**Who needs it and why**
- A start-up inspects drained process and water mains from the inside. Its first crews need working robots on site this year.
- The product is a wheeled robot that drives through a pipe on a tether and carries a camera.

**What it must do**
- Work in bores from 300 to 500 mm, and go in through a 260 mm opening.
- Climb vertical risers with a 2 kg payload, which covers the camera and the tether's drag. The wall may be damp; take friction as 0.3.
- Pass 90 degree elbows of 1.5 D centreline radius in bores up to 450 mm.
- Ride over weld seams up to 5 mm high.
- Travel at 3 m/min or more.

**What it must fit**
- Camera: three M4 screws on a 35 mm circle, with a 22 mm spigot 2 mm long.
- Supply: the crew's 24 V, 10 A cabinet at the pipe's mouth.
- Recovery: a line that can haul a stuck robot out with 600 N. Crews keep this line on in risers.

**Limits**
- No more than 10 kg without the camera, so that one person can lower it in.
- Damp air and wet walls, but no standing water.
- Crews change worn parts on site with hand tools.

**Volume, cost and making**
- Three robots a year.
- Aim: 9,000 euros each for parts and assembly.
- The maker is a small precision machine shop. There is no money for moulds or dies, and one fitter builds each robot.

The designer's answer:

## What a damp riser asks for

The riser sets the loads. I estimate the robot at 8 kg and size its grip for 8.6 kg, which makes 10.6 kg with payload, or 104 N. At a friction of 0.3 the wheels must press on the wall with 104 / 0.3 = 347 N in all. Weight gives none of that in a riser, so a crawler that stands on the pipe's floor is out. The robot has to brace itself across the bore.

## Getting round an elbow

One ring of wheels can't keep a body in line with the pipe, so I need two rings. On a rigid frame they would stand about 504 mm apart. In a 300 mm elbow of 450 mm radius the frame's middle then lies 450 − √(450² − 252²) = 77 mm off the centreline. At the arms' elbows it is still 63 mm off, and their rims would reach about 175 mm where the pipe gives 150.

I therefore split the robot into two equal halves with a joint between them. With waist and wheels on the centreline, the joint must bend 2 × asin(252 / 900) = 32.5 degrees. The root plates' lugs meet at 35 degrees one way in pitch, 43 the other, and 34 each way in yaw.

A driven waist would need two more gearmotors, against both the cost aim and the length. Mine is passive: a bronze block in two steel forks, with three soft springs round it. The wheels' speeds steer it, and a Hall probe at each pin reads the angle.

## One motor for each wheel pair

In that 300 mm elbow the outer wall is twice as long as the inner: (450 + 150) / (450 − 150). A shared drive would scrub, so each of the six arms has its own gearmotor and wheel pair. Each pair then needs 58 N on the wall.

The motor is a bought 32 mm planetary unit, 1 N m at 40 rpm. Laid across the arm, its 114 mm between the tyres would already fold to nearly 260 mm, with no room for walls or bearings. So it lies along the arm, and a bought 20:40 bevel pair turns the corner.

- Torque: 1 N m × 2 at 90 % is 1.8 N m, or 54 N at the 33.5 mm tread. Climbing takes 104 / 6 = 17 N.
- Speed: 20 rpm × π × 67 mm = 4.2 m/min.

Two 4 mm plates of 7075, 38 mm apart, carry the motor between them. The motor's tail rests on two acetal cones on the strut's pin. A guard roller outside each plate keeps the arm's elbow off the inner edge of a bend.

## Opening the arms and holding them there

Three arms in each half open like an umbrella. A slider runs on three 6 mm rods and pushes the arms out through 100 mm struts. Its 96 mm of travel takes the arms from 10 to 63 degrees, which folds the robot to 230 mm and grips bores of 255 to 550 mm.

The force is worked at both ends of the brief's range:

- 300 mm bore: 65 N at the wheels × 222 mm = 14.4 N m. The strut's lever is 64 mm, so it pushes with 225 N, and the slider needs 3 × 225 × 0.92 = 620 N.
- 500 mm bore: a strut force of 175 N on an 87 mm lever gives 100 N at the wheels, for 330 N at the slider.

A 0.5 N m worm gearmotor lies crosswise in the root of the cage, which keeps the half short. On a plain trapezoidal screw of 2 mm lead, at about 35 % efficiency, it would give only 550 N. A 10 × 2 ball screw gives 2π × 0.5 × 0.9 / 0.002 = 1,400 N, less an estimated 100 N in the guides. A ball screw runs back under load, but 1,300 N turns it with only 0.37 N m, and the worm holds 0.5.

The screw is fixed at its motor end in a thrust bearing on a ring load cell. The controller can then set the grip for each bore. The other end floats in the end plate.

## Give for seams

A rigid strut would overload at every weld. Each strut holds a spring of 18 N/mm, fitted at 64 N, with 14.5 mm of travel. In a 300 mm pipe about 5.7 mm is left, which is 5.7 × 222 / 64 = 20 mm at the tyre.

## Three robots a year from a machine shop

The shop moulds nothing. Root, end and arm plates, motor blocks and gear cases are milled from aluminium, and strut tubes, hubs and shafts are turned. The tyres are turned from polyurethane tube and grooved on the mill. Their bore is 1.5 mm under the 44 mm knurled drum, and five screws clamp them in place.

Pins that bushes turn on are 420 stainless, hardened, tempered to 34 HRC and ground. The one printed piece is the junction board's nylon tray. Motors, gears, ball screws, bearings and keyless wheel bushes are bought.

Both halves use the same root plate, slider and end plate, so the fitter learns one half and builds it twice.

## Leads that fold and bend

Drivers and controller stay in the cabinet, which saves mass. The motors' limits add up to 6 × 0.9 + 2 × 0.22 = 5.8 A, and the camera takes 0.5 A.

The 10 mm tether is clamped at the left end plate, inside the ring of wheels, and runs along a rod to a junction board at the waist. Twisted pairs go on from there with slack for the arms and the waist. The plugs lie under soft silicone gel that can be reopened. The leads of the encoders and waist probes lie in open slots of the root plates, so they go in with their plugs on.

## Building and servicing it

Each half grows from its root plate: fork, probe, hinge pins, drive, rods, end plate, then struts and arms. The waist joins last, with two slip-fit pins kept by one set screw. The magnets are glued with the waist straight, the springs are slipped in, and the leads are plugged before the gel is poured.

On site, five M4 screws free a tyre, and four M3 screws release a wheel from its axle.

## Check against the brief

- Bores 300 to 500 mm: met, 255 to 550 mm by geometry.
- 260 mm opening: met, 230 mm over the folded tyres.
- Riser with 2 kg: missed until relays in the robot hold it back when power fails, as said below. Motors and screws have the force. The 65 N worked out above would be only 12 % over the 58 N needed, and a slip is a fall. In risers the controller therefore sets 80 N, which is 38 % over and is to be tested on a damp wall. It needs 80 × 222 / 64 = 278 N at the strut, or 11.9 mm of its 14.5. That leaves 2.6 × 222 / 64 = 9 mm at the tyre for seams, and takes 3 × 278 × 0.92 = 767 N at the slider.
- Elbows: to be tested. The 300 mm bore leaves under 2 degrees in yaw. If that is too little, the root plates' lugs must be cut back.
- Seams of 5 mm: to be tested, for the reason below. In a damp riser they are missed: three wheel pairs meet the seam at acos(28.5 / 33.5) = 32 degrees, friction holds 17, and the rest pull 3 × 80 × 0.3 = 72 N of 104. The three on the seam would have to add 32 N, which they do only up to 9 degrees: 3 × 80 × tan(17 − 9) = 34 N. That is a hard seam of 33.5 × (1 − cos 9) = 0.4 mm.
- Speed: not shown yet. The 4.2 m/min needs 24 V at the motors, and the tether's AWG 22 pairs lose some of that. I have to ask the buyer for the tether's length and work out the drop.
- Camera: met. The recess is 22 mm across and 2.5 mm deep, with three M4 on 35 mm.
- Supply: met, about 6.3 A at the limits.
- Haul of 600 N: met in strength. The eye's root sees 600 × 8 / 90 = 53 MPa, and the most loaded M3 rod screw about 545 N, or 108 MPa. Shorted motors will hold back a dead robot's wheels, so whether 600 N drags it out over a seam is to be tested.
- Mass: estimated at 8 kg, to be weighed.
- Damp air and wet walls: to be tested, since the motors' tags are open and the ball screws, bearings and strut springs are plain steel. Covers for the tags and protection from rust have to be chosen first.
- Hand tools on site: met for tyres and wheels, and for guard rollers, which come off with one M4 screw each. Most other bearings and the strut bushes are pressed in, so the spare assemblies that crews fit instead are still to be settled.
- Cost: not costed. The passive waist, bought drives, shared plates and lack of moulds serve it.

I know these weak spots:

- The springs let the robot lie low in a level pipe. At the wheels they amount to about 2.2 N/mm for a half, so the camera's half, at 62 N, sinks some 28 mm in a 300 mm bore. That uses most of the travel that the lower struts have left. Once a strut is on its stop, a seam lifts the body.
- The wheels have no brakes, so a riser needs the safety line. On the way up it trails below and can't catch the robot, so relays in the robot must short the wheel motors when power fails or the tether tears; their room has to be worked out. A motor gives 4.2 W at 0.6 A, so it generates at least 7 of its 24 V; shorted, under the weight's 0.29 N m, it turns at 0.29 × 17 / 7 × 40 = 28 rpm at most, and the robot sinks more slowly than it climbs.
- The motors' tags are open, so standing water is forbidden.
- The wheels have no encoders; distance is read off the tether.
- The waist springs are too soft to hold the robot straight when it is lifted, and the loose half can crush fingers between the lugs. For carrying, a 4 mm aluminium plate of 76 × 34 mm therefore locks the waist: with the arms folded, four M3 × 10 screws hold it across the two top lugs. A half's 4.3 kg, some 160 mm out, puts at most 4.3 × 9.81 × 0.16 / 0.0284 = 238 N on a screw. The plate stays in the robot's box during a run, so the model shows only its holes. It must come off before the waist enters the pipe, and whenever it is off, fingers are still at risk. That stays open until the gap gets a guard, which the model lacks.
- Twist between the halves loads the waist's bronze block hard and is to be tested, once the stresses in block and pins are worked out.
- With the arms open past 45 degrees, facing motor tails meet before the lugs do.
- The slider moves at 1 mm/s, so opening from folded to a 500 mm bore takes over a minute.

The model that follows has neither the shorting relays nor wheels that climb seams in a damp riser. Next:

1. Find room for the motors' shorting relays, and prove them, the riser grip and the carrying plate; release waits for them.
2. Change the wheels' layout and grip so that the robot climbs over 5 mm seams in a damp riser. Release waits for that too.
3. Weigh and cost the robot, and close the other open points above, also before release.

design.py (build123d, millimetres) builds the pieces and their assembly, and ends with product, the parts list, where each made piece names the folder of its shop programs. Part 1 of 3:

FILE: design.py
"""Articulated wall-pressing inspection robot: two halves on a sprung universal joint, six driven wheel pairs."""
import math

from build123d import *


# ---- shop standards
LEAD_IN = 0.4  # chamfer of bores, spigots and shaft ends
SLIP = 0.02  # off a shaft that is pushed in by hand
RUN = 0.04  # off a shaft that runs or slides
PRESS = 0.012  # off a ball bearing's seat, N7
BUSH_FIT = 0.04  # interference of turned bushes and sleeves
PITCH = {3: 0.5, 4: 0.7, 5: 0.8}  # ISO coarse threads
CLEAR = {3: 3.4, 4: 4.5, 5: 5.5}  # ISO 273 medium
SINK = {3: (6, 3.2), 4: (7.5, 4.2)}  # counterbore for ISO 4762: diameter, depth
FLAT = 0.5  # depth of a set screw's flat
EASE = 0.3  # chamfer of small bores and journals
BOARD_THREAD, HOUSING_THREAD, NECK_THREAD, ROD_THREAD, PIN_THREAD, BLOCK_THREAD, NOSE_THREAD = 7, 9, 6.5, 9, 7, 7, 6  # depths
SUNK_HEAD = 11.2  # ISO 10642 M5

# ---- ball bearings: bore, outside, width, inner ring's outside, flange diameter, flange thickness
B686, B695, B697, F688 = (6, 13, 5, 8.2, 0, 0), (5, 13, 4, 7.6, 0, 0), (7, 17, 5, 10.2, 0, 0), (8, 16, 5, 10.6, 18, 1)
THRUST_BORE, THRUST_D, THRUST_H, THRUST_BALL, THRUST_BALLS = 10, 24, 9, 4.76, 10  # thrust ball bearing 51100, 15 kN at rest

# ---- a half: z runs outward from the waist centre, x points to its top arm
ARM_WAYS = (0, 120, 240)
ROD_WAYS = (60, 180, 300)
REAR_WAYS = ARM_WAYS[1:]  # the rear arm of the left half, and of the right
SIDE_R, CORNER_R = 23, 37  # the blunt triangle of root plate, slider and end plate
INSIDE_R = 3.5  # milled inside corners
ROD_D, ROD_R = 6, 29
ROD_SOCKET, ROD_EDGE = 10, 0.6
ROD_FIT = 0.02  # off the guide rods: f7, the shaft for wrapped PTFE bushes in H7 seats
ROOT_Z, ROOT_T = 16, 22
LUG_R, LUG_W, LUG_EDGE = 50, 37, 1
LUG_WINDOW = (25.5, 46.5, 23)  # from, to, width
EAR_Y = 15  # middle of a lug's ear
HINGE_Z, HINGE_R, PIN_D = 30, 35, 6
WELL_D, WELL_FLOOR = 34, 7  # room for the spreading drive's encoder and the waist sensor's lead
WIRE_SLOT, SLOT_FLOOR = 8, 12  # open way from the well to each lug's window, in which those leads are laid with their plugs on
GROMMET, GROMMET_R = (4.5, WIRE_SLOT + 0.2, 5), 18  # a slit sleeve round them, squeezed into the slot: bore, outside, length; its place
HOUSING_AF, HOUSING_HEX, NECK_D, NECK_L = 50, 28, 40, 11
FLANGE_T, POST_L, POST_R, STEADY_T = 7, 15, 17, 8
SLIDER_T, CLEVIS_R, CLEVIS_W, CLEVIS_SLOT, CLEVIS_FLOOR = 11, 33, 28, 8, 26
CLEVIS_END, CLEVIS_ROUND = CLEVIS_R + SLIDER_T / 2, 5
END_Z, END_T = 227, 20
END_RECESS_D, END_RECESS = 22, 2.5  # the camera's pilot; the screw ends 1.5 mm under its floor
CAMERA_PCD, CAMERA_THREAD = 35, 8  # three M4 for the camera
TOW_AT, TOW_HOLE, TOW_R, TOW_T = (31, -11), 8, 7.5, 6  # eye for the safety line on the end plate's rear side, 600 N
CLIP_AT, CLIP_THREAD = (8, 12), 9  # the screw of the tether's clip: across that side, and from the inner face
HOUSING_Z, GROMMET_Z = ROOT_Z + ROOT_T, ROOT_Z + SLOT_FLOOR + WIRE_SLOT / 2
FLANGE_Z = HOUSING_Z + HOUSING_HEX + NECK_L
STEADY_Z = FLANGE_Z + FLANGE_T + POST_L
ROD_Z = HOUSING_Z - ROD_SOCKET
ROD_L = END_Z + ROD_SOCKET - ROD_Z

# ---- spreading motor, a 46 x 32 worm gear motor in the housing: x runs along its can, which lies between the plates of a lower arm
SPREAD_WAY = ARM_WAYS[2]
SPREAD_BOX, SPREAD_BOX_R, SPREAD_END = (46, 32, 25), 3, 14.5  # gearhead; from the shaft to its far end
SPREAD_D, SPREAD_CAN, SPREAD_TAG, SPREAD_TAG_Y = 24.4, 31, 8, 8.05
SPREAD_BOSS, SPREAD_SHAFT, SPREAD_FLAT = (10, 0.8), 14, 11  # the shaft stands out on both sides
SPREAD_SCREWS, SPREAD_THREAD = [(x, y) for x in (-8, 25) for y in (-9, 9)], 5
SHAFT_D = 6  # both gearmotors' shafts
ENCODER_D, ENCODER_H, ENCODER_HUB, ENCODER_OUTLET = 22, 11, 10, (12, 4, 4)  # kit encoder on the rear shaft; reach, width and height of its lead's grip
ENCODER_HUB_L, ENCODER_GRIP, ENCODER_SLIT = 7, 0.04, 0.8
HOUSING_ROOF, HOUSING_NOSE = 2.5, 5  # the gearhead hangs under the roof, whose nose reaches its outer screws
HOUSING_ROOM, HOUSING_ROOM_R = (SPREAD_END + 1, SPREAD_BOX[1] + 1), 5  # behind the shaft, and across
HOUSING_MOUTH = 19.5  # the walls beside the gearhead end square here, before the hexagon's flats thin them to an edge
HOUSING_BORE, NECK_BORE, HOUSING_SINK = 17, 26, 6.5
HOUSING_SCREWS, HOUSING_DOWELS, DOWEL = [(0, 23), (-20.5, 0), (0, -23)], [(-20, 11.5), (-20, -11.5)], (3, 8)
SPREAD_Z = HOUSING_Z + HOUSING_HEX - HOUSING_ROOF

# ---- spreading screw: it is fixed in the steady plate, floats in the end plate, and is driven through an Oldham coupling
SCREW_D, SCREW_LEAD = 10, 2  # rolled ball screw
JOURNAL_D, JOURNAL_PITCH, DRIVE_END_D = 6, 0.75, 5  # both journals lie 1.3 mm under the thread's root
NUT_D, NUT_L, NUT_FLANGE, NUT_FLATS, NUT_FLANGE_T, NUT_PCD, NUT_WAYS = 18, 28, 35, 22, 5, 27, (30, 150, 210, 330)  # a stock nut, whose body stands out of the slider
NUT_RECESS, NUT_POCKET = (36, 2), (22, 11)  # for its flange in the slider, and its body in the end plate: diameter, depth
END_SLIDE, END_LIP_D = 0.5, 10  # the end bearing's outer ring slides in its seat, this far from the lip
DRIVER_HOLE = 4.5  # through the slider to the posts' screws
INNER_BUFFER, OUTER_BUFFER = (12.5, 19, 4), (12.5, 21, 3)  # bore, outside, thickness; they stop the nut a lead short of the thread's ends
LINER_D, STEADY_BUSH_L, STEADY_BUSH_FLANGE = 8, 4, (12, 1)  # wrapped PTFE bushes, ISO 3547; the flange takes the thrust of folding, 720 N and 12 MPa at most
SHIM, END_FLOAT = (JOURNAL_D + 0.06, 12, 1), 0.05  # DIN 988, between that flange and the screw's shoulder; the lock nut sets the float
CELL_BORE, CELL_D, CELL_H, CELL_HUB, CELL_RIM, CELL_STEP, CELL_GRIP = 10, 25, 7, 14, 20, 0.5, (3, 17)  # ring load cell, loaded between hub and rim; its lead's grip
CELL_POCKET, CELL_NOTCH = (CELL_D + 0.2, 5), (4, 4)  # width, depth
LOCK_NUT_D, LOCK_NUT_T = 24, 5
LOCK_NUT_SINK, SOFT_SCREW_L, SOFT_TIP = 4, 5, (1.4, 0.7, 1.5)  # down to its M3 set screw; that screw's brass tip: diameter, free length, length
COUPLING_D, COUPLING_HUB, COUPLING_DISC, COUPLING_PLAY, COUPLING_HOLE, COUPLING_TENON = 15, 5, 6, 0.25, 7.5, (4, 2.5)
STEADY_TOP, NUT_SEAT = STEADY_Z + STEADY_T, NUT_RECESS[1] - SLIDER_T / 2
CELL_Z = STEADY_Z + CELL_POCKET[1] - CELL_H
THRUST_Z = CELL_Z - THRUST_H
LOCK_NUT_Z = THRUST_Z - LOCK_NUT_T
COUPLING_Z = LOCK_NUT_Z - COUPLING_DISC - 2 * (COUPLING_HUB + COUPLING_PLAY)
SHIM_Z, END_BEARING_Z = STEADY_TOP + STEADY_BUSH_FLANGE[1] + END_FLOAT, END_Z + NUT_POCKET[1]
SLIDER_ENDS = (STEADY_TOP + INNER_BUFFER[2] + NUT_FLANGE_T - NUT_SEAT, END_BEARING_Z - OUTER_BUFFER[2] - NUT_L + NUT_FLANGE_T - NUT_SEAT)

# ---- slider's guides: two bushes on each rod, 17 mm apart in a sleeve; 7.5 N m of tilt in a level pipe is 150 N on each, of 5 kN, and 100 N of friction in all
BUSH_D, BUSH_L = 12, 23  # long enough to space them
BUSH_COLLAR, LINER_L = (14, 2), 6

# ---- waist: a pin-and-block universal joint inside three soft coil springs; it sags on the table, and in a pipe the wheels hold it straight
YOKE_D, YOKE_SLOT, YOKE_EAR_R, YOKE_THROAT, YOKE_SHOULDER, YOKE_FILLET = 20, 12, 5, 11, 12, 2
YOKE_SQUARE, YOKE_SQUARE_R, YOKE_SPIGOT = 15, 2.5, 3
YOKE_TOP = ROOT_Z + YOKE_SPIGOT - 0.2
CROSS_W, CROSS_T = YOKE_SLOT - 0.1, 10
PITCH_PIN, YAW_PIN = 6, 4  # both run right through; 25 N m of twist is 1560 N at each ear
YAW_GROOVE = (3.2, 3)  # diameter and width: the set screw in the pitch pin stands in it
COIL_R, COIL_D, COIL_WIRE, COIL_TURNS, COIL_SEAT = 18, 12, 1.3, 15, 3
COIL_POCKET = COIL_D + 0.5
MAGNET = (3, 1.5)  # magnetised across, on one end of each pin
PROBE_D, PROBE_L, PROBE_COLLAR, PROBE_AT = 4, 20, (6, 2), (1.5, 12.5)  # a Hall probe beside each yoke's ear reads that pin's angle
PROBE_HOLE, YOKE_WAYS = PROBE_D + 0.1, (0, 90)

# ---- arm: x from the hinge to the axle, y away from the body, z along the hinge
ARM_L, ARM_GAP, PLATE_T, PLATE_ROOT_R = 235, 38, 4, 10
STRUT_PIN, ROLLER_AT, LOBE_R, KEEPER_X = (90, 4.5), (90, 37), 7, 9
PLATE_BACK, HEAD_TILT = (80, 36.5), 10.5
PLATE_WAIST, PLATE_NOSE, PLATE_TIP, PLATE_STEP = 10.5, 18.5, -36, (-69, -61)  # the plate's head: from the axle, along its tilt
HEAD_SCREWS = [(x, y) for x in (-56.5, -40.5) for y in (-12.75, 12.75)]
WINDOWS = [(42.5, 72.5, 16, 25), (102.5, 124.5, 27, 23), (135, 157, 21, 17)]  # from, to, top at each end
WINDOW_SILL, WINDOW_R = -3, 4
ROLLER_D, ROLLER_W, ROLLER_GAP, ROLLER_LIP, ROLLER_EDGE, STUD_D = 28, 7, 4.2, 15, 1, 9
HINGE_JOURNAL = B695[2] - 0.1
HINGE_FLAT_L, HINGE_THREAD = 3, 5.2  # the flat's ends locate the hinge pin on its set screw; the threads stop short of it
SLEEVE_D, SADDLE_W, SADDLE_RIM, SADDLE_SLOPE = 9, 4, 1, 22

# ---- wheel drive: origin on the axle, x along the motor, tilted in the arm
DRIVE_TILT = 13
MOTOR_D, MOTOR_FACE, MOTOR_GEAR, MOTOR_RING, MOTOR_CAN = 32, -62, 47, 7, 60
MOTOR_BOSS, MOTOR_PCD, MOTOR_SHAFT = 15.95, 26, 16
TAG_AT, TAG, TAG_PLUG = (-4, 9), (2.8, 0.5, 7), (4, 2.6, 15)
BLOCK_FRONT = -34
BLOCK_WALL, NOSE_L = 4, 8
BLOCK_HEEL, BLOCK_CREST = 16.5, -44
CASE_TIP, CASE_H, CASE_W = 19.5, 39, ARM_GAP
CASE_END, CASE_ROOM, CASE_ROOM_R = 2, 34, 6.5
CASE_BOSS_D, CASE_BOSS = 22, 1.5  # round the axle's bearings, inside the hubs
SEAT_Z = CASE_W / 2 + CASE_BOSS
NOSE_SCREW = (BLOCK_FRONT + NOSE_L / 2, 7.5)  # under the tyres
MODULE, PINION_TEETH, WHEEL_TEETH, BEVEL_FACE, BACKLASH = 0.8, 20, 40, 5.5, 0.08
PINION_BACK = -(BLOCK_FRONT + NOSE_L + F688[5])
WHEEL_BACK = SEAT_Z + F688[5] - F688[2]
PINION_HUB, WHEEL_HUB, WHEEL_FRONT = 12, 17, 6.5
PINION_PIN, WHEEL_PIN = (2, 10, 21), (2.5, 16, 13)  # spring pins ISO 8752: diameter, length, place from the cones' apex; they shear at 8 and 17 N m
INPUT_FROM, INPUT_TO, INPUT_D, INPUT_SOCKET, INPUT_SLEEVE, INPUT_SCREWS = -59, -12.5, 15, 13.5, 15.5, (4, 10)
AXLE_END, AXLE_STEP, AXLE_TIP_D, COLLAR_D, AXLE_BORE = 43.5, 33.5, 6, 10, (3.5, 26)
CLIP_8 = (7.6, 0.8, 3.2, 1.5, 1.2, 2.4, 1.8)  # DIN 471: groove, thickness, lug, back, hole, lug width, gap
CLIP_Z = SEAT_Z + F688[5]

# ---- wheel: z from the middle of the axle
TYRE_D, TYRE_W, TYRE_Z, TYRE_SHOULDER = 67, 17, 21.5, 5
TREADS, TREAD_W, TREAD_DEEP, RIB_GROOVE = 20, 2, 1.8, (1.2, 0.7)
TYRE_GRIP, TYRE_STRETCH = 0.2, 1.5  # the hub and disc squeeze each face; the bore is under the size of the knurled drum
DISC_D, DISC_T, DISC_SCREWS, DISC_PCD = 48, 3, 5, 35
HUB_BOSS, HUB_TOP = 25, 45.5
HUB_FLANGE, HUB_DRUM, HUB_HOLLOW = 1.5, 44, 41
HUB_HOLE, HUB_HOLE_R = 7, 16.5  # lightening holes under the disc
LOCK_FLANGE, LOCK_FLANGE_T, LOCK_PCD, LOCK_JACKS = 22, 3, 13, (45, 225)  # keyless locking bush, with two threads that push it off
LOCK_D, LOCK_DEEP = 20, 10
LOCK_GRIP = 0.03  # tight on the axle and in the hub, as its screws draw it
LOCK_CONE = (18.4, 17, 8)  # large and small diameter, length

# ---- strut: z from the slider's pin to the arm's pin
STRUT_L = 100
STRUT_TRAVEL, TAIL_D, CENTRE_HOLE = 14.5, 5.8, 2.5  # the piston's tail, turned on a centre, guides the spring and ends its travel on the tube's floor
TUBE_D, TUBE_END, TUBE_SEAM, TUBE_CHEEK, EYE_T = 13, 63, 20, 6.5, 7
TUBE_BORE, TUBE_FLOOR, TUBE_PITCH, TUBE_NOSE, TUBE_THREAD = 11, 7.5, 0.5, (12.3, 1.7), 7.6  # M13 x 0.5
CAP_D, CAP_FROM, CAP_TO = 15, 54, 66
PISTON_L, STEM_D, STEM_BARE, STEM_THREAD, EYE_R, EYE_SHANK = 3, 5, 15, 8, 5.5, 8
EYE_BORE, EYE_BUSH_L = 8, CLEVIS_SLOT - 0.1  # a bronze bush in each end, which also takes the side thrust
SPRING_D, SPRING_WIRE, SPRING_COILS, SPRING_FREE = 10.6, 2, 14, 56  # 18 N/mm: 64 N fitted, 330 N at the stop, 4 mm short of solid; it grips at 140 to 295 N, and a seam works it by 1 mm
SPRING_L = TUBE_END - PISTON_L - TUBE_FLOOR
EYE_Z, EYE_THREAD = CAP_TO + STEM_BARE, STEM_THREAD + 1.5
CAP_BORE, CAP_TAP = TUBE_D - TUBE_PITCH, 7.8
SLEEVE_L = (ARM_GAP - CLEVIS_SLOT) / 2 - 0.1

# ---- junction board on the left half's rear lug; it lies in a tray, with all its plugs under silicone gel
BOARD_W, BOARD_ENDS, BOARD_T, BOARD_R, BOARD_Z, BOARD_LIFT = 34, (-15, 38), 1.6, 2, 34, 4.5
BOARD_NOTCH, BOARD_SCREW_X = 3.2, 14.2
XH, PH, ZH = (2.5, 2.4, 5.75, 7, 0.85, 9.8), (2, 1.9, 4.5, 6, 0.5, 8), (1.5, 1.5, 3.5, 4.5, 0.45, 5.6)  # JST: pitch, the socket's length beyond its ways, its width, height and wall, mated height
MOTOR_SOCKETS = [(x, y) for y in (-10.5, 10.5) for x in (-12.75, -4.25, 4.25, 12.75)]  # the right half's row, then the left's
TETHER_SOCKETS, TETHER_WAYS = [(0, -3.5), (0, 3.5)], 8  # one for each row
CAMERA_SOCKETS, CAMERA_WAYS = [(-6, 17), (6, 17)], 4  # from the tether, and to the camera: 24 V, in a series that no sensor's plug fits
SENSOR_SOCKETS, SENSOR_WAYS = [(x, y) for y in (35, 23) for x in (-9, 0, 9)], 4  # encoder, load cell and waist sensor of the left half, then the right's; all have 5 V on the same pins
TRUNK_SOCKET, TRUNK_WAYS = (0, 29), 12
TRAY_WALL, TRAY_FLOOR, TRAY_PLAY, TRAY_BOSS, TRAY_LEDGE, GEL_COVER = 1.2, 1.5, 0.3, 7, 1, 1.5
GEL_TOP = BOARD_T + XH[5] + GEL_COVER

# ---- leads and tether
LEAD_D, TWIST_L, LEAD_STEP, FAN_STEPS = 1.6, 48, 6, 4  # AWG 22 leads, twisted in pairs
PAIR_D = 2 * LEAD_D + 0.1
SENSOR_CABLE, CAMERA_CABLE, TRUNK_CABLE = 2, 3, 3.6  # screened; 4, 4 and 12 cores
TETHER_D = 10  # the eight pairs and the camera's cable round the trunk cable
TIE, TETHER_TIE_Z, LEAD_TIE_Z = (3.6, 1), 72, 69  # width, thickness; the tether's on the left half's bottom rod, the load cell lead's on the right half's rear rod
CLIP_BAND, CLIP_LINER, CLIP_BEND, CLIP_LEG, CLIP_HOLE = (12, 0.8), (14.4, 1.5, 5.3, 285), 1.5, (13, 19), 5.3  # P-clip: the band's width and thickness; the liner's width, thickness, run and arc; to the screw and the leg's end
CLIP_HIGH = TETHER_D / 2 + CLIP_LINER[1] + CLIP_BAND[1]

# ---- the pose
WHEEL_TURNS = (34, 28, 40, 34, 28, 28)
OPENING = {"left": 45, "right": 39}  # arms from the body's axis
BEND = 2 * math.degrees(math.atan(ROOT_Z / LUG_R))

LOW = (Align.CENTER, Align.CENTER, Align.MIN)
FLIP = Rot(180, 0, 0)


def sin(degrees):
    return math.sin(math.radians(degrees))


def cos(degrees):
    return math.cos(math.radians(degrees))


def ring_of(radius, ways):
    return [(radius * cos(a), radius * sin(a)) for a in ways]


def turned(x, y, degrees):
    return (x * cos(degrees) - y * sin(degrees), x * sin(degrees) + y * cos(degrees))


def in_arm(x, y):
    """A point of the plate's head, in the arm's frame."""
    x, y = turned(x, y, -HEAD_TILT)
    return (ARM_L + x, y)


def facing(point, way):
    """A place on a face that looks along way."""
    return Plane(origin=point, z_dir=way).location


def on_top(points, z):
    return [Pos(x, y, z) for x, y in points]


def below(points, z):
    return [Pos(x, y, z) * FLIP for x, y in points]


def half_section(points):
    """The (radius, z) outline of a turned piece."""
    with BuildSketch(Plane.XZ) as sketch:
        with BuildLine():
            Polyline(*points, close=True)
        make_face()
    return sketch.sketch


def bore(places, d, depth, lead=LEAD_IN):
    """Flat-bottomed bores with a lead-in."""
    with Locations(*places):
        Cylinder(d / 2, depth, align=(Align.CENTER, Align.CENTER, Align.MAX), mode=Mode.SUBTRACT)
        if lead:
            Cone(d / 2, d / 2 + lead, lead, align=(Align.CENTER, Align.CENTER, Align.MAX), mode=Mode.SUBTRACT)


def drilled_depth(d, depth):
    """A blind thread's hole goes three pitches deeper."""
    return depth + 3 * PITCH[d]


def tapped(places, d, depth, through=False):
    bore(places, d, depth, 0)
    if not through:
        bore(places, d - PITCH[d], drilled_depth(d, depth), 0)


def flat_on(d, z, length):
    with Locations((d - FLAT, 0, z)):
        Box(d, d, length, mode=Mode.SUBTRACT)


def across(d, z):
    """The mouth of a hole across a shaft or hub."""
    return facing((d / 2, 0, z), (1, 0, 0))


def tube(inside, outside, length):
    with BuildPart() as part:
        with BuildSketch():
            Circle(outside / 2)
            Circle(inside / 2, mode=Mode.SUBTRACT)
        extrude(amount=length)
    return part.part


def disc_outline(d, length, edge=LEAD_IN, z=0):
    return [(d / 2 - edge, z), (d / 2, z + edge), (d / 2, z + length - edge), (d / 2 - edge, z + length)]


def solid_of(outline):
    return half_section([(0, outline[0][1]), *outline, (0, outline[-1][1])])


# ================================================================ the half's frame

def body_outline(lug_r=0, lug_w=0):
    """The blunt triangle, with a lug toward each arm if one is given."""
    with BuildSketch() as sketch:
        RegularPolygon(SIDE_R, 3, major_radius=False, rotation=60)
        RegularPolygon(CORNER_R, 3, major_radius=False, mode=Mode.INTERSECT)
        if lug_r:
            with PolarLocations(lug_r / 2, 3):
                Rectangle(lug_r, lug_w)
            fillet([v for v in sketch.vertices() if abs(math.hypot(v.X, v.Y) - math.hypot(SIDE_R, lug_w / 2)) < 0.01], INSIDE_R)
    return sketch.sketch


def root_outline():
    with BuildSketch() as sketch:
        add(body_outline(LUG_R, LUG_W))
        fillet([v for v in sketch.vertices() if math.hypot(v.X, v.Y) > LUG_R], LUG_EDGE)
    return sketch.sketch


def lug_windows():
    with BuildSketch() as sketch:
        with PolarLocations((LUG_WINDOW[0] + LUG_WINDOW[1]) / 2, 3):
            RectangleRounded(LUG_WINDOW[1] - LUG_WINDOW[0], LUG_WINDOW[2], INSIDE_R)
    return sketch.sketch


def yoke_square(play=0):
    with BuildSketch() as sketch:
        RectangleRounded(YOKE_SQUARE - play, YOKE_SQUARE - play, YOKE_SQUARE_R)
    return sketch.sketch


HINGE_MOUTHS = [Rot(0, 0, a) * facing((HINGE_R, s * LUG_W / 2, HINGE_Z - ROOT_Z), (0, s, 0)) for a in ARM_WAYS for s in (1, -1)]
HINGE_GRUBS = [(HINGE_R * cos(a) - EAR_Y * sin(a), HINGE_R * sin(a) + EAR_Y * cos(a)) for a in ARM_WAYS]
BOARD_POSTS = [Rot(0, 0, REAR_WAYS[0]) * facing((LUG_R, s * BOARD_SCREW_X, BOARD_Z - ROOT_Z), (1, 0, 0)) for s in (1, -1)]
BRACE_HOLES = [facing((LUG_R, s * BOARD_SCREW_X, BOARD_Z - ROOT_Z), (1, 0, 0)) for s in (1, -1)]  # in the top lug, for the plate that locks the waist for carrying: 76 x 34 x 4, four 3.4 holes at 68 x 28.4
ROOT_SCREWS, ROOT_DOWELS = ([turned(*p, SPREAD_WAY) for p in points] for points in (HOUSING_SCREWS, HOUSING_DOWELS))
PROBE_HOLES = [turned(*PROBE_AT, a) for a in YOKE_WAYS]  # one serves the left half, one the right


def make_root_plate():
    with BuildPart() as part:
        extrude(root_outline(), ROOT_T, dir=(0, 0, 1))
        extrude(lug_windows(), ROOT_T, dir=(0, 0, 1), mode=Mode.SUBTRACT)
        extrude(yoke_square(), YOKE_SPIGOT, dir=(0, 0, 1), mode=Mode.SUBTRACT)
        bore([Pos(0, 0, ROOT_T)], WELL_D, ROOT_T - WELL_FLOOR)
        with BuildSketch(Plane.XY.offset(SLOT_FLOOR)):
            with PolarLocations(HINGE_R / 2, 3):
                Rectangle(HINGE_R, WIRE_SLOT)
        extrude(amount=ROOT_T, mode=Mode.SUBTRACT)
        bore([Pos(0, 0, WELL_FLOOR)], CLEAR[5], WELL_FLOOR, (SUNK_HEAD - CLEAR[5]) / 2)
        bore(on_top(ring_of(ROD_R, ROD_WAYS), ROOT_T), ROD_D, ROD_SOCKET)
        bore(below(ring_of(ROD_R, ROD_WAYS), 0), CLEAR[3], ROOT_T, 0)
        bore(below(ring_of(ROD_R, ROD_WAYS), 0), *SINK[3], 0)
        bore(below(ROOT_SCREWS, 0), CLEAR[4], ROOT_T, 0)
        bore(below(ROOT_SCREWS, 0), *SINK[4], 0)
        bore(on_top(ROOT_DOWELS, ROOT_T), DOWEL[0], DOWEL[1] / 2)
        bore(on_top(PROBE_HOLES, WELL_FLOOR), PROBE_HOLE, WELL_FLOOR, EASE)
        bore(below(ring_of(COIL_R, ARM_WAYS), 0), COIL_POCKET, COIL_SEAT)
        bore(HINGE_MOUTHS, PIN_D, LUG_W / 2)
        tapped(on_top(HINGE_GRUBS, ROOT_T), 3, HOUSING_Z - HINGE_Z, through=True)
        tapped(BOARD_POSTS + BRACE_HOLES, 3, BOARD_THREAD)
    return part.part


def housing_hexagon():
    """The flat over the motor's can is drawn out to a nose."""
    with BuildSketch() as sketch:
        RegularPolygon(HOUSING_AF / 2, 6, major_radius=False, rotation=30)
        Rectangle(HOUSING_AF / 2 + HOUSING_NOSE, HOUSING_AF, align=(Align.MIN, Align.CENTER))
        RegularPolygon(HOUSING_AF / 2, 3, major_radius=False, mode=Mode.INTERSECT)
    return sketch.sketch


def housing_room():
    behind, width = HOUSING_ROOM
    with BuildSketch() as sketch:
        with Locations((-behind, 0)):
            RectangleRounded(behind + HOUSING_AF / 2 + HOUSING_NOSE + HOUSING_ROOM_R, width, HOUSING_ROOM_R, align=(Align.MIN, Align.CENTER))
    return sketch.sketch


def make_motor_housing():
    top = HOUSING_HEX + NECK_L
    with BuildPart() as part:
        extrude(housing_hexagon(), HOUSING_HEX, dir=(0, 0, 1))
        Cylinder(NECK_D / 2, top, align=LOW)
        extrude(housing_room(), HOUSING_HEX - HOUSING_ROOF, dir=(0, 0, 1), mode=Mode.SUBTRACT)
        with Locations((HOUSING_MOUTH, 0)):
            Box(HOUSING_AF, HOUSING_AF, HOUSING_HEX - HOUSING_ROOF, align=(Align.MIN, Align.CENTER, Align.MIN), mode=Mode.SUBTRACT)
        bore([Pos(0, 0, top)], NECK_BORE, NECK_L, 0)
        bore([Pos(0, 0, top)], HOUSING_BORE, top, 0)
        bore(on_top(SPREAD_SCREWS[:2], top), HOUSING_SINK, NECK_L, 0)
        bore(on_top(SPREAD_SCREWS, HOUSING_HEX), CLEAR[3], HOUSING_ROOF, 0)
        bore(below(HOUSING_DOWELS, 0), DOWEL[0], DOWEL[1] / 2 + 1)
        tapped(below(HOUSING_SCREWS, 0), 4, HOUSING_THREAD)
        tapped(on_top(ring_of(POST_R, ROD_WAYS), top), 3, NECK_THREAD)
    return part.part


def make_motor_flange():
    with BuildPart() as part:
        revolve(solid_of(disc_outline(NECK_D, FLANGE_T)), Axis.Z)
        bore([Pos(0, 0, FLANGE_T)], NECK_BORE, FLANGE_T)
        bore(on_top(ring_of(POST_R, ROD_WAYS), FLANGE_T), CLEAR[3], FLANGE_T, 0)
    return part.part


def make_steady_plate():
    """Holds the screw's motor end: its bush from outside, the load cell and thrust bearing from inside. It is tightened with the slider run in, which centres it."""
    with BuildPart() as part:
        revolve(solid_of(disc_outline(NECK_D, STEADY_T)), Axis.Z)
        bore([Pos(0, 0, STEADY_T)], LINER_D, STEADY_T, STEADY_BUSH_FLANGE[1])
        bore([FLIP], *CELL_POCKET)
        Box(NECK_D, *CELL_NOTCH, align=(Align.MIN, Align.CENTER, Align.MIN), mode=Mode.SUBTRACT)
        bore(on_top(ring_of(POST_R, ROD_WAYS), STEADY_T), CLEAR[3], STEADY_T, 0)
    return part.part


LOCK_NUT_L, LOCK_NUT_GRUB = LOCK_NUT_T + THRUST_H - 1, across(LOCK_NUT_D, LOCK_NUT_T / 2)
LOCK_NUT_OUTLINE = disc_outline(LOCK_NUT_D, LOCK_NUT_T) + [(THRUST_BORE / 2, LOCK_NUT_T), (THRUST_BORE / 2, LOCK_NUT_L - EASE), (THRUST_BORE / 2 - EASE, LOCK_NUT_L)]


def make_lock_nut():
    """Passes the screw's pull to the thrust bearing on its spigot; a brass-tipped set screw keeps it where it is set."""
    with BuildPart() as part:
        revolve(solid_of(LOCK_NUT_OUTLINE), Axis.Z)
        bore([FLIP], JOURNAL_D, LOCK_NUT_L, 0)
        bore([LOCK_NUT_GRUB], CLEAR[3], LOCK_NUT_SINK, 0)
        tapped([LOCK_NUT_GRUB], 3, LOCK_NUT_D / 2, through=True)
    return part.part


def make_guide_rod():
    with BuildPart() as part:
        revolve(solid_of(disc_outline(ROD_D - ROD_FIT, ROD_L, ROD_EDGE)), Axis.Z)  # hardened, ground and chromed rod, 6 f7
        tapped([Pos(0, 0, ROD_L), FLIP], 3, ROD_THREAD)
    return part.part


REAR = Rot(0, 0, REAR_WAYS[0])
TOW_EYE, CLIP_MOUTH = turned(*TOW_AT, REAR_WAYS[0]), REAR * facing((SIDE_R, *CLIP_AT), (1, 0, 0))
CAMERA_HOLES = ring_of(CAMERA_PCD / 2, ROD_WAYS)


def end_outline():
    """The blunt triangle with the safety line's eye."""
    roots = [turned(SIDE_R, TOW_AT[1] + s * TOW_R, REAR_WAYS[0]) for s in (1, -1)]
    with BuildSketch() as sketch:
        add(body_outline())
        with Locations(REAR * Pos(*TOW_AT)):
            Circle(TOW_R)
            Rectangle(2 * TOW_R, 2 * TOW_R, align=(Align.MAX, Align.CENTER))
        fillet([v for v in sketch.vertices() if any(math.dist((v.X, v.Y), root) < 0.01 for root in roots)], INSIDE_R)
    return sketch.sketch


def make_end_plate():
    with BuildPart() as part:
        extrude(body_outline(), END_T, dir=(0, 0, 1))
        extrude(Pos(0, 0, END_T - TOW_T) * end_outline(), TOW_T, dir=(0, 0, 1))
        bore([FLIP], *NUT_POCKET)
        bore([Pos(0, 0, NUT_POCKET[1]) * FLIP], B686[1], B686[2] + END_SLIDE)
        bore([Pos(0, 0, END_T)], END_RECESS_D, END_RECESS)
        bore([Pos(0, 0, END_T)], END_LIP_D, END_T, 0)
        bore(below(ring_of(ROD_R, ROD_WAYS), 0), ROD_D, ROD_SOCKET)
        bore(on_top(ring_of(ROD_R, ROD_WAYS), END_T), CLEAR[3], END_T, 0)
        bore(on_top(ring_of(ROD_R, ROD_WAYS), END_T), *SINK[3], 0)
        bore(on_top([TOW_EYE], END_T) + below([TOW_EYE], END_T - TOW_T), TOW_HOLE, TOW_T / 2, 2 * LEAD_IN)
        tapped(on_top(CAMERA_HOLES, END_T), 4, CAMERA_THREAD)
        tapped([CLIP_MOUTH], 5, CLIP_THREAD)
    return part.part


def make_inner_buffer():
    return tube(*INNER_BUFFER)


def make_outer_buffer():
    return tube(*OUTER_BUFFER)


def clevis_slots():
    with BuildSketch() as sketch:
        with PolarLocations(CLEVIS_FLOOR + SLIDER_T, 3):
            RectangleRounded(2 * SLIDER_T, CLEVIS_SLOT, 2.2)
    return sketch.sketch


CLEVIS_MOUTHS = [Rot(0, 0, a) * facing((CLEVIS_R, s * CLEVIS_W / 2, 0), (0, s, 0)) for a in ARM_WAYS for s in (1, -1)]
NUT_HOLES, DRIVER_HOLES = ring_of(NUT_PCD / 2, NUT_WAYS), ring_of(POST_R, ROD_WAYS[::2])  # for the third screw the slider is turned on, before the rods go in


def make_slider():
    with BuildPart() as part:
        extrude(body_outline(CLEVIS_END, CLEVIS_W), SLIDER_T / 2, both=True)
        fillet([e for e in part.edges() if abs(e.length - CLEVIS_W) < 0.01 and math.hypot(e.center().X, e.center().Y) > CLEVIS_END - 0.01], CLEVIS_ROUND)
        extrude(clevis_slots(), SLIDER_T, both=True, mode=Mode.SUBTRACT)
        bore(below([(0, 0)], -SLIDER_T / 2), *NUT_RECESS, 0)
        bore(below([(0, 0)], NUT_SEAT), NUT_D, SLIDER_T)
        bore(on_top(ring_of(ROD_R, ROD_WAYS), SLIDER_T / 2), BUSH_D, SLIDER_T)
        bore(on_top(DRIVER_HOLES, SLIDER_T / 2), DRIVER_HOLE, SLIDER_T, 0)
        tapped(below(NUT_HOLES, NUT_SEAT), 4, SLIDER_T, through=True)
        bore(CLEVIS_MOUTHS, PIN_D, CLEVIS_W / 2)
    return part.part


BUSH_SHANK, BUSH_R = BUSH_L - BUSH_COLLAR[1], (BUSH_D + BUSH_FIT) / 2
BUSH_OUTLINE = [(BUSH_R - LEAD_IN, -BUSH_SHANK), (BUSH_R, LEAD_IN - BUSH_SHANK), (BUSH_R, 0), (BUSH_COLLAR[0] / 2, 0), *disc_outline(*BUSH_COLLAR)[2:]]


def make_bush_sleeve():
    """Pressed into the slider up to its collar, z = 0, with a bush in each end."""
    with BuildPart() as part:
        revolve(solid_of(BUSH_OUTLINE), Axis.Z)
        bore([Pos(0, 0, BUSH_COLLAR[1]), Pos(0, 0, -BUSH_SHANK) * FLIP], LINER_D, BUSH_L / 2)
    return part.part


# ================================================================ waist

def yoke_ear():
    """The ears seen along their pin, in (x, z)."""
    with BuildSketch() as sketch:
        Circle(YOKE_EAR_R)
        Rectangle(2 * YOKE_EAR_R, YOKE_SHOULDER, align=(Align.CENTER, Align.MIN))
        with Locations((0, YOKE_SHOULDER)):
            Rectangle(2 * YOKE_D, YOKE_D, align=(Align.CENTER, Align.MIN))
        fillet([v for v in sketch.vertices() if abs(v.Y - YOKE_SHOULDER) < 0.01 and abs(v.X) < YOKE_D / 2], YOKE_FILLET)
    return sketch.sketch


def yoke_slot():
    """The gap between the ears, in (y, z)."""
    with BuildSketch() as sketch:
        RectangleRounded(YOKE_SLOT, 2 * YOKE_THROAT, YOKE_FILLET)
    return sketch.sketch


YOKE_MOUTHS = [facing((0, s * YOKE_D / 2, 0), (0, s, 0)) for s in (1, -1)]


def yoke(pin):
    with BuildPart() as part:
        extrude(Plane.XZ * yoke_ear(), YOKE_D, both=True)
        Cylinder(YOKE_D / 2, 2 * ROOT_Z, mode=Mode.INTERSECT)
        extrude(Plane.YZ * yoke_slot(), YOKE_D, both=True, mode=Mode.SUBTRACT)
        extrude(Pos(0, 0, ROOT_Z) * yoke_square(RUN), YOKE_TOP - ROOT_Z, dir=(0, 0, 1))
        bore(YOKE_MOUTHS, pin, YOKE_D / 2, LEAD_IN)
        tapped([Pos(0, 0, ROOT_Z + YOKE_SPIGOT)], 5, ROOT_Z, through=True)
    return part.part


def make_waist_yoke():
    return yoke(PITCH_PIN)


def make_yaw_yoke():
    return yoke(YAW_PIN)


CROSS_MOUTHS = [facing((CROSS_W / 2 * cos(a), CROSS_W / 2 * sin(a), 0), (cos(a), sin(a), 0)) for a in (0, 90, 180, 270)]


def make_waist_cross():
    with BuildPart() as part:
        Box(CROSS_W, CROSS_W, CROSS_T)
        bore(CROSS_MOUTHS[1::2], PITCH_PIN, CROSS_W / 2, EASE)
        bore(CROSS_MOUTHS[::2], YAW_PIN, CROSS_W / 2, EASE)
    return part.part


PITCH_PIN_HOLE, PITCH_PIN_MOUTH = YAW_PIN + 0.1, across(PITCH_PIN, 0)


def waist_pin_outline(d):
    return disc_outline(d - RUN, YOKE_D, EASE, -YOKE_D / 2)


def make_pitch_pin():
    """The yaw pin passes through it and keeps it in; a set screw in its end keeps the yaw pin."""
    with BuildPart() as part:
        revolve(solid_of(waist_pin_outline(PITCH_PIN)), Axis.Z)
        bore([PITCH_PIN_MOUTH], PITCH_PIN_HOLE, PITCH_PIN, 0)
        tapped([Pos(0, 0, YOKE_D / 2)], 3, YOKE_D / 2, through=True)
    return part.part


def make_yaw_pin():
    with BuildPart() as part:
        revolve(solid_of(waist_pin_outline(YAW_PIN)), Axis.Z)
        with BuildSketch(Plane.XZ):
            with Locations((YAW_GROOVE[0] / 2, 0)):
                Rectangle(YAW_PIN, YAW_GROOVE[1], align=(Align.MIN, Align.CENTER))
        revolve(axis=Axis.Z, mode=Mode.SUBTRACT)
    return part.part


def make_waist_magnet():
    """Turned before its glue sets, with the waist straight, until its probe reads mid-scale: the reading then runs one way from stop to stop."""
    with BuildPart() as part:
        Cylinder(MAGNET[0] / 2, MAGNET[1], align=LOW)
    return part.part


def make_waist_sensor():
    """Its collar, on z = 0, sets its tip 1.5 mm off the magnet."""
    with BuildPart() as part:
        revolve(solid_of(disc_outline(PROBE_D, PROBE_L + PROBE_COLLAR[1], EASE, -PROBE_L)), Axis.Z)
        Cylinder(PROBE_COLLAR[0] / 2, PROBE_COLLAR[1], align=LOW)
    return part.part


def make_waist_spring(height):
    """A bought compression spring as the bent waist holds it; height is over the body's axis, z the bisector of the bend."""
    radius, coil = LUG_R - height, (COIL_D - COIL_WIRE) / 2
    arc, seat = math.radians(BEND) * radius, COIL_SEAT - COIL_WIRE / 2
    closed = COIL_WIRE + 0.1  # pitch of the end turns
    points = []
    for k in range(12 * COIL_TURNS + 1):
        turn = k / 12
        end = lambda t: closed * min(t, 1) ** 2 / 2
        along = end(turn) + end(COIL_TURNS) - end(COIL_TURNS - turn) + (arc + 2 * seat - closed) * min(max((turn - 0.9) / (COIL_TURNS - 1.8), 0), 1) - seat - arc / 2
        bent = min(max(along, -arc / 2), arc / 2)
        lean, out = math.degrees(bent / radius), radius + coil * cos(360 * turn)
        points.append((out * sin(lean) + (along - bent) * cos(lean), coil * sin(360 * turn), math.hypot(LUG_R, ROOT_Z) - out * cos(lean) + (along - bent) * sin(lean)))
    with BuildPart() as part:
        with BuildLine() as wire:
            Spline(*points)
        with BuildSketch(Plane(origin=wire.line @ 0, z_dir=wire.line % 0)):
            Circle(COIL_WIRE / 2)
        sweep(path=wire.line, is_frenet=True)
    return part.part


# ================================================================ arm

def plate_outline():
    lean = math.degrees(math.atan2(PLATE_BACK[1], PLATE_BACK[0]) - math.asin(PLATE_ROOT_R / math.hypot(*PLATE_BACK)))
    tangent = (-PLATE_ROOT_R * sin(lean), PLATE_ROOT_R * cos(lean))
    chin = (ARM_L + (PLATE_TIP - PLATE_ROOT_R * sin(HEAD_TILT)) / cos(HEAD_TILT), -PLATE_ROOT_R)
    step = in_arm(PLATE_STEP[0], PLATE_WAIST)
    ridge = (ROLLER_AT[0], step[1] + (step[0] - ROLLER_AT[0]) * sin(HEAD_TILT) / cos(HEAD_TILT))
    corners = [chin, in_arm(PLATE_TIP, PLATE_NOSE), in_arm(PLATE_STEP[1], PLATE_NOSE), step]
    with BuildSketch() as sketch:
        with BuildLine():
            Polyline((0, -PLATE_ROOT_R), *corners, ridge, (ROLLER_AT[0], PLATE_BACK[1] + (ROLLER_AT[0] - PLATE_BACK[0]) * sin(lean) / cos(lean)), tangent)
            ThreePointArc(tangent, (-PLATE_ROOT_R, 0), (0, -PLATE_ROOT_R))
        make_face()
        with Locations(ROLLER_AT):
            Circle(LOBE_R)
        fillet([v for v in sketch.vertices() if math.dist((v.X, v.Y), ROLLER_AT) < LOBE_R + 0.01 and v.X < ROLLER_AT[0] + LOBE_R - 0.01 or math.dist((v.X, v.Y), step) < 0.01], INSIDE_R)
        fillet([v for v in sketch.vertices() if any(math.dist((v.X, v.Y), c) < 0.01 for c in corners[:3])], 1)
    return sketch.sketch


def plate_windows():
    with BuildSketch() as sketch:
        for x0, x1, y0, y1 in WINDOWS:
            Polygon((x0, WINDOW_SILL), (x1, WINDOW_SILL), (x1, y1), (x0, y0), align=None)
        fillet(sketch.vertices(), WINDOW_R)
    return sketch.sketch


PLATE_SCREWS = [in_arm(*p) for p in HEAD_SCREWS]


def make_arm_plate():
    with BuildPart() as part:
        extrude(plate_outline(), PLATE_T, dir=(0, 0, 1))
        extrude(plate_windows(), PLATE_T, dir=(0, 0, 1), mode=Mode.SUBTRACT)
        bore([Pos(0, 0, PLATE_T)], B695[1] - PRESS, PLATE_T, EASE)
        bore(on_top([STRUT_PIN], PLATE_T), PIN_D, PLATE_T, EASE)
        bore(on_top(PLATE_SCREWS, PLATE_T), CLEAR[4], PLATE_T, 0)
        tapped(on_top([(KEEPER_X, 0)], PLATE_T), 3, PLATE_T, through=True)
        tapped(on_top([ROLLER_AT], PLATE_T), 4, PLATE_T, through=True)
    return part.part


def hinge_pin_outline():
    journal, end = B695[0] / 2, ARM_GAP / 2 + HINGE_JOURNAL
    half = [(PIN_D / 2 - SLIP / 2, ARM_GAP / 2), (journal, ARM_GAP / 2), (journal, end - EASE), (journal - EASE, end)]
    return [(r, -z) for r, z in half[::-1]] + half


def make_hinge_pin():
    end = ARM_GAP / 2 + HINGE_JOURNAL
    with BuildPart() as part:
        revolve(solid_of(hinge_pin_outline()), Axis.Z)
        tapped([Pos(0, 0, end), Pos(0, 0, -end) * FLIP], 3, HINGE_THREAD)
        flat_on(PIN_D, EAR_Y, HINGE_FLAT_L)
    return part.part


def pin_outline(length):
    return disc_outline(PIN_D - RUN, length, EASE, -length / 2)


def tapped_pin(length):
    with BuildPart() as part:
        revolve(solid_of(pin_outline(length)), Axis.Z)
        tapped([Pos(0, 0, length / 2), Pos(0, 0, -length / 2) * FLIP], 4, PIN_THREAD)
    return part.part


ARM_PIN_L, SLIDER_PIN_L = ARM_GAP + 2 * PLATE_T, CLEVIS_W


def make_arm_pin():
    return tapped_pin(ARM_PIN_L)


def make_slider_pin():
    return tapped_pin(SLIDER_PIN_L)


SLEEVE_BORE, SLEEVE_Z = PIN_D + 0.1, ARM_GAP / 2 - SLEEVE_L
MOTOR_OVER_PIN = (ARM_L - STRUT_PIN[0]) * sin(DRIVE_TILT) - STRUT_PIN[1] * cos(DRIVE_TILT)
SADDLE = [(MOTOR_OVER_PIN + ((SLEEVE_Z + z) * sin(SADDLE_SLOPE) - MOTOR_D / 2) / cos(SADDLE_SLOPE), z) for z in (0, SADDLE_W)]
SLEEVE_OUTLINE = SADDLE + [(SADDLE[1][0], SADDLE_W + SADDLE_RIM), (SLEEVE_D / 2, SADDLE_W + SADDLE_RIM), (SLEEVE_D / 2, SLEEVE_L)]


def make_pin_sleeve():
    """A pair keeps the strut's eye in the middle of the arm. Their cones are a saddle, on which the wheel motor's tail is laid before the plates' screws are tightened"""
    with BuildPart() as part:
        revolve(solid_of(SLEEVE_OUTLINE), Axis.Z)
        bore([FLIP], SLEEVE_BORE, SLEEVE_L, 0)
    return part.part


ROLLER_BORE = B697[1] - 0.09  # pressed onto the bearing; its lip and the arm plate keep it captive


def make_guard_roller():
    with BuildPart() as part:
        revolve(solid_of(disc_outline(ROLLER_D, ROLLER_W, ROLLER_EDGE)), Axis.Z)
        bore([Pos(0, 0, ROLLER_W)], ROLLER_BORE, B697[2])
        bore([Pos(0, 0, ROLLER_W)], ROLLER_LIP, ROLLER_W, 0)
    return part.part


STUD_COLLAR, STUD_BORE = ROLLER_GAP + ROLLER_W - B697[2], 4.1
STUD_L = STUD_COLLAR + B697[2] - 0.1
STUD_OUTLINE = [(STUD_D / 2, 0), (STUD_D / 2, STUD_COLLAR), (B697[0] / 2, STUD_COLLAR), (B697[0] / 2, STUD_L - EASE), (B697[0] / 2 - EASE, STUD_L)]


def make_roller_stud():
    with BuildPart() as part:
        revolve(solid_of(STUD_OUTLINE), Axis.Z)
        bore([Pos(0, 0, STUD_L)], STUD_BORE, STUD_L, 0)
    return part.part


# ================================================================ wheel drive

BLOCK_OUTLINE = [(MOTOR_FACE, -CASE_H / 2), (BLOCK_FRONT, -CASE_H / 2), (BLOCK_FRONT, CASE_H / 2), (BLOCK_CREST, CASE_H / 2), (MOTOR_FACE, BLOCK_HEEL)]
BLOCK_SCREWS = [turned(x, y, DRIVE_TILT - HEAD_TILT) for x, y in HEAD_SCREWS]
MOTOR_SCREWS = ring_of(MOTOR_PCD / 2, (0, 90, 180, 270))  # clear of the plates' screws
NOSE_SIDE = CASE_ROOM - RUN
NOSE_MOUTHS = on_top([NOSE_SCREW], NOSE_SIDE / 2) + below([NOSE_SCREW], -NOSE_SIDE / 2)


def case_room(side=CASE_ROOM):
    with BuildSketch() as sketch:
        RectangleRounded(side, side, CASE_ROOM_R)
    return sketch.sketch


def make_motor_block():
    tip = BLOCK_FRONT + NOSE_L
    with BuildPart() as part:
        with BuildSketch():
            Polygon(*BLOCK_OUTLINE, align=None)
        extrude(amount=ARM_GAP / 2, both=True)
        extrude(Plane.YZ.offset(BLOCK_FRONT) * case_room(NOSE_SIDE), NOSE_L, dir=(1, 0, 0))
        chamfer(part.faces().sort_by(Axis.X)[-1].edges(), LEAD_IN)
        bore([facing((tip, 0, 0), (1, 0, 0)), facing((MOTOR_FACE, 0, 0), (-1, 0, 0))], F688[1] - PRESS, (tip - MOTOR_FACE) / 2)  # bearing and motor boss in one bore
        reach = [facing((tip, y, z), (1, 0, 0)) for y, z in MOTOR_SCREWS]
        bore(reach, SINK[3][0], tip - MOTOR_FACE - BLOCK_WALL, 0)
        bore(reach, CLEAR[3], tip - MOTOR_FACE, 0)
        tapped(on_top(BLOCK_SCREWS, ARM_GAP / 2) + below(BLOCK_SCREWS, -ARM_GAP / 2), 4, BLOCK_THREAD)
        tapped(NOSE_MOUTHS, 3, NOSE_THREAD)
    return part.part

def make_gear_case():
    length = CASE_TIP - BLOCK_FRONT
    with BuildPart() as part:
        with Locations((BLOCK_FRONT + length / 2, 0, 0)):
            Box(length, CASE_H, CASE_W)
        Cylinder(CASE_BOSS_D / 2, 2 * SEAT_Z)
        extrude(Plane.YZ.offset(BLOCK_FRONT) * case_room(), length - CASE_END, dir=(1, 0, 0), mode=Mode.SUBTRACT)
        chamfer(part.faces().sort_by(Axis.X)[0].inner_wires()[0].edges(), LEAD_IN)
        bore([Pos(0, 0, SEAT_Z), Pos(0, 0, -SEAT_Z) * FLIP], F688[1] - PRESS, SEAT_Z, EASE)
        bore([Pos(*NOSE_SCREW, CASE_W / 2)], CLEAR[3], CASE_W, 0)
    return part.part


def input_outline():
    """z from the shaft's motor end."""
    journal, tip = -PINION_BACK - F688[2] - INPUT_FROM, INPUT_TO - INPUT_FROM
    seat = journal + F688[2] - 0.1
    return [(INPUT_D / 2 - LEAD_IN, 0), (INPUT_D / 2, LEAD_IN), (INPUT_D / 2, INPUT_SLEEVE), (COLLAR_D / 2 - 0.5, INPUT_SLEEVE + 1.5), (COLLAR_D / 2 - 0.5, journal), (F688[0] / 2, journal),
            (F688[0] / 2, seat - EASE), (F688[0] / 2 - EASE, seat), (SHAFT_D / 2 - SLIP / 2, seat), (SHAFT_D / 2 - SLIP / 2, tip - LEAD_IN), (SHAFT_D / 2 - LEAD_IN, tip)]


INPUT_CROSS_HOLE, INPUT_GRUBS = across(SHAFT_D, -PINION_PIN[2] - INPUT_FROM), [across(INPUT_D, z) for z in INPUT_SCREWS]


def make_input_shaft():
    with BuildPart() as part:
        revolve(solid_of(input_outline()), Axis.Z)
        bore([FLIP], SHAFT_D, INPUT_SOCKET)
        tapped(INPUT_GRUBS, 4, INPUT_D / 2, through=True)
        bore([INPUT_CROSS_HOLE], PINION_PIN[0], SHAFT_D, 0)
    return part.part


CLIP_SLOT, AXLE_CROSS_HOLE = CLIP_8[1] + 0.1, across(F688[0], WHEEL_PIN[2])


def axle_outline():
    seat, tip = F688[0] / 2, AXLE_TIP_D / 2 - SLIP / 2
    end = [(seat, AXLE_STEP - EASE), (seat - EASE, AXLE_STEP), (tip, AXLE_STEP), (tip, AXLE_END - LEAD_IN), (tip - LEAD_IN, AXLE_END)]
    return [(r, -z) for r, z in end[::-1]] + [(seat, -WHEEL_BACK), (COLLAR_D / 2, -WHEEL_BACK), (COLLAR_D / 2, WHEEL_FRONT), (seat, WHEEL_FRONT)] + end


def make_axle():
    with BuildPart() as part:
        revolve(solid_of(axle_outline()), Axis.Z)
        with BuildSketch(Plane.XZ):
            with Locations(*[(CLIP_8[0] / 2 + 1, s * (CLIP_Z + CLIP_SLOT / 2)) for s in (1, -1)]):
                Rectangle(2, CLIP_SLOT)
        revolve(axis=Axis.Z, mode=Mode.SUBTRACT)
        bore([Pos(0, 0, AXLE_END), Pos(0, 0, -AXLE_END) * FLIP], *AXLE_BORE, 0)
        bore([AXLE_CROSS_HOLE], WHEEL_PIN[0], F688[0], 0)
    return part.part


def bevel_gear(teeth, mate, front, back, hub, hole, pin, phase):
    """A bought straight bevel gear, 20 degrees, with its cone's apex at the origin."""
    cone, far = math.degrees(math.atan2(teeth, mate)), MODULE * math.hypot(teeth, mate) / 2
    near = 1 - BEVEL_FACE / far
    at = lambda height, size=1: (size * (far * sin(cone) + height * cos(cone)), size * (far * cos(cone) - height * sin(cone)))
    pitch_r = MODULE * teeth / 2 / cos(cone)
    involute = lambda r: math.tan(a := math.acos(min(1, pitch_r * cos(20) / r))) - a

    def gap(size, turn):
        side = []
        for height in (-1.25 * MODULE, 0, 1.15 * MODULE):
            r = pitch_r + height
            angle = (math.pi * MODULE / 2 + BACKLASH) / (2 * pitch_r) + involute(r) - involute(pitch_r)
            side.append((r * math.sin(angle), r * math.cos(angle) - pitch_r))
        left, right = ([Vector(at(v, size)[0], s * u * size, at(v, size)[1]).rotate(Axis.Z, turn) for u, v in side] for s in (1, -1))
        return Wire([Edge.make_three_point_arc(*left), Edge.make_line(left[2], right[2]), Edge.make_three_point_arc(*right[::-1]), Edge.make_line(right[0], left[0])])

    heel, toe = at(-2.4 * MODULE), at(-1.6 * MODULE, near)
    with BuildPart() as part:
        revolve(half_section([(hole / 2, front or toe[1]), (toe[0], front or toe[1]), at(MODULE, near), at(MODULE), heel, (hub / 2, heel[1]), (hub / 2, back - 0.5),
                              (COLLAR_D / 2, back - 0.5), (COLLAR_D / 2, back), (hole / 2, back)]), Axis.Z)
        add([Solid.make_loft([gap(near - 0.06, a), gap(1.06, a)], ruled=True) for a in [360 * (k + phase) / teeth for k in range(teeth)]], mode=Mode.SUBTRACT)
        bore([across(hub, pin[2])], pin[0], hub, 0)
    return part.part


def make_bevel_pinion():
    return bevel_gear(PINION_TEETH, WHEEL_TEETH, None, PINION_BACK, PINION_HUB, SHAFT_D, PINION_PIN, 0)


def make_bevel_wheel():
    return bevel_gear(WHEEL_TEETH, PINION_TEETH, WHEEL_FRONT, WHEEL_BACK, WHEEL_HUB, F688[0], WHEEL_PIN, 0.5)


# ================================================================ wheel

def make_tyre():
    """Turned and grooved from amber polyurethane tube, 85 Shore A."""
    with BuildPart() as part:
        with BuildSketch(Plane.XZ) as section:
            with Locations(((HUB_DRUM - TYRE_STRETCH) / 2, 0)):
                Rectangle((TYRE_D - HUB_DRUM + TYRE_STRETCH) / 2, TYRE_W + 2 * TYRE_GRIP, align=(Align.MIN, Align.CENTER))
            fillet(section.vertices().group_by(Axis.X)[-1], TYRE_SHOULDER)
            with Locations((TYRE_D / 2, 0)):
                Rectangle(2 * RIB_GROOVE[1], RIB_GROOVE[0], mode=Mode.SUBTRACT)
        revolve(axis=Axis.Z)
        with BuildSketch():
            with PolarLocations(TYRE_D / 2, TREADS, 180 / TREADS):
                SlotOverall(2 * TREAD_DEEP, TREAD_W)
        extrude(amount=TYRE_W, both=True, mode=Mode.SUBTRACT)
    return part.part


HUB_BACK, DISC_Z = TYRE_Z - HUB_FLANGE, TYRE_Z + TYRE_W
HUB_OUTLINE = [(DISC_D / 2 - LEAD_IN, HUB_BACK), (DISC_D / 2, HUB_BACK + LEAD_IN), (DISC_D / 2, TYRE_Z), (HUB_DRUM / 2, TYRE_Z), (HUB_DRUM / 2, DISC_Z - 0.6), (HUB_DRUM / 2 - 0.6, DISC_Z),
               (HUB_BOSS / 2 - RUN, DISC_Z), (HUB_BOSS / 2 - RUN, HUB_TOP - LEAD_IN), (HUB_BOSS / 2 - RUN - LEAD_IN, HUB_TOP)]
DISC_HOLES = ring_of(DISC_PCD / 2, [360 * k / DISC_SCREWS for k in range(DISC_SCREWS)])
HUB_HOLES = ring_of(HUB_HOLE_R, [360 * (k + 0.5) / DISC_SCREWS for k in range(DISC_SCREWS)])


def make_wheel_hub():
    with BuildPart() as part:
        revolve(solid_of(HUB_OUTLINE), Axis.Z)
        bore([Pos(0, 0, HUB_TOP)], LOCK_D, LOCK_DEEP)
        bore([Pos(0, 0, HUB_BACK) * FLIP], HUB_HOLLOW, AXLE_STEP - HUB_BACK)
        bore([Pos(0, 0, AXLE_STEP) * FLIP], AXLE_TIP_D, LOCK_DEEP, EASE)
        tapped(on_top(DISC_HOLES, DISC_Z), 4, DISC_Z - AXLE_STEP, through=True)
        bore(on_top(HUB_HOLES, DISC_Z), HUB_HOLE, DISC_Z - AXLE_STEP, 0)
    return part.part


def make_wheel_disc():
    with BuildPart() as part:
        revolve(solid_of(disc_outline(DISC_D, DISC_T)), Axis.Z)
        bore([Pos(0, 0, DISC_T), FLIP], HUB_BOSS, DISC_T / 2)
        bore(on_top(DISC_HOLES, DISC_T), CLEAR[4], DISC_T, 0)
    return part.part


LOCK_SCREWS = ring_of(LOCK_PCD / 2, (0, 90, 180, 270))
CONE_Z = 1 - LOCK_DEEP


def make_lock_sleeve():
    """The keyless bush's outer ring: its screws draw the cone in, which spreads it in the hub and closes on the axle."""
    large, small, length = LOCK_CONE
    with BuildPart() as part:
        revolve(half_section([(large / 2, CONE_Z), ((LOCK_D + LOCK_GRIP) / 2, CONE_Z), ((LOCK_D + LOCK_GRIP) / 2, 0), (LOCK_FLANGE / 2, 0), (LOCK_FLANGE / 2, LOCK_FLANGE_T - LEAD_IN), (LOCK_FLANGE / 2 - LEAD_IN, LOCK_FLANGE_T),
                              (AXLE_TIP_D / 2 + 0.1, LOCK_FLANGE_T), (AXLE_TIP_D / 2 + 0.1, 0), (small / 2, 0), (small / 2, CONE_Z + length)]), Axis.Z)
        bore(on_top(LOCK_SCREWS, LOCK_FLANGE_T), 3.2, LOCK_FLANGE_T, 0)
        bore(on_top(ring_of(LOCK_PCD / 2, LOCK_JACKS), LOCK_FLANGE_T), 3 - PITCH[3], LOCK_FLANGE_T, 0)
    return part.part


def make_lock_cone():
    large, small, length = LOCK_CONE
    with BuildPart() as part:
        revolve(half_section([((AXLE_TIP_D - SLIP - LOCK_GRIP) / 2, CONE_Z), (large / 2, CONE_Z), (small / 2, CONE_Z + length), ((AXLE_TIP_D - SLIP - LOCK_GRIP) / 2, CONE_Z + length)]), Axis.Z)
        tapped(on_top(LOCK_SCREWS, CONE_Z + length), 3, length, through=True)
    return part.part


# ================================================================ strut

SEAM_GROOVE = (0.5, 0.2)  # width, depth: the seam of the strut's foot
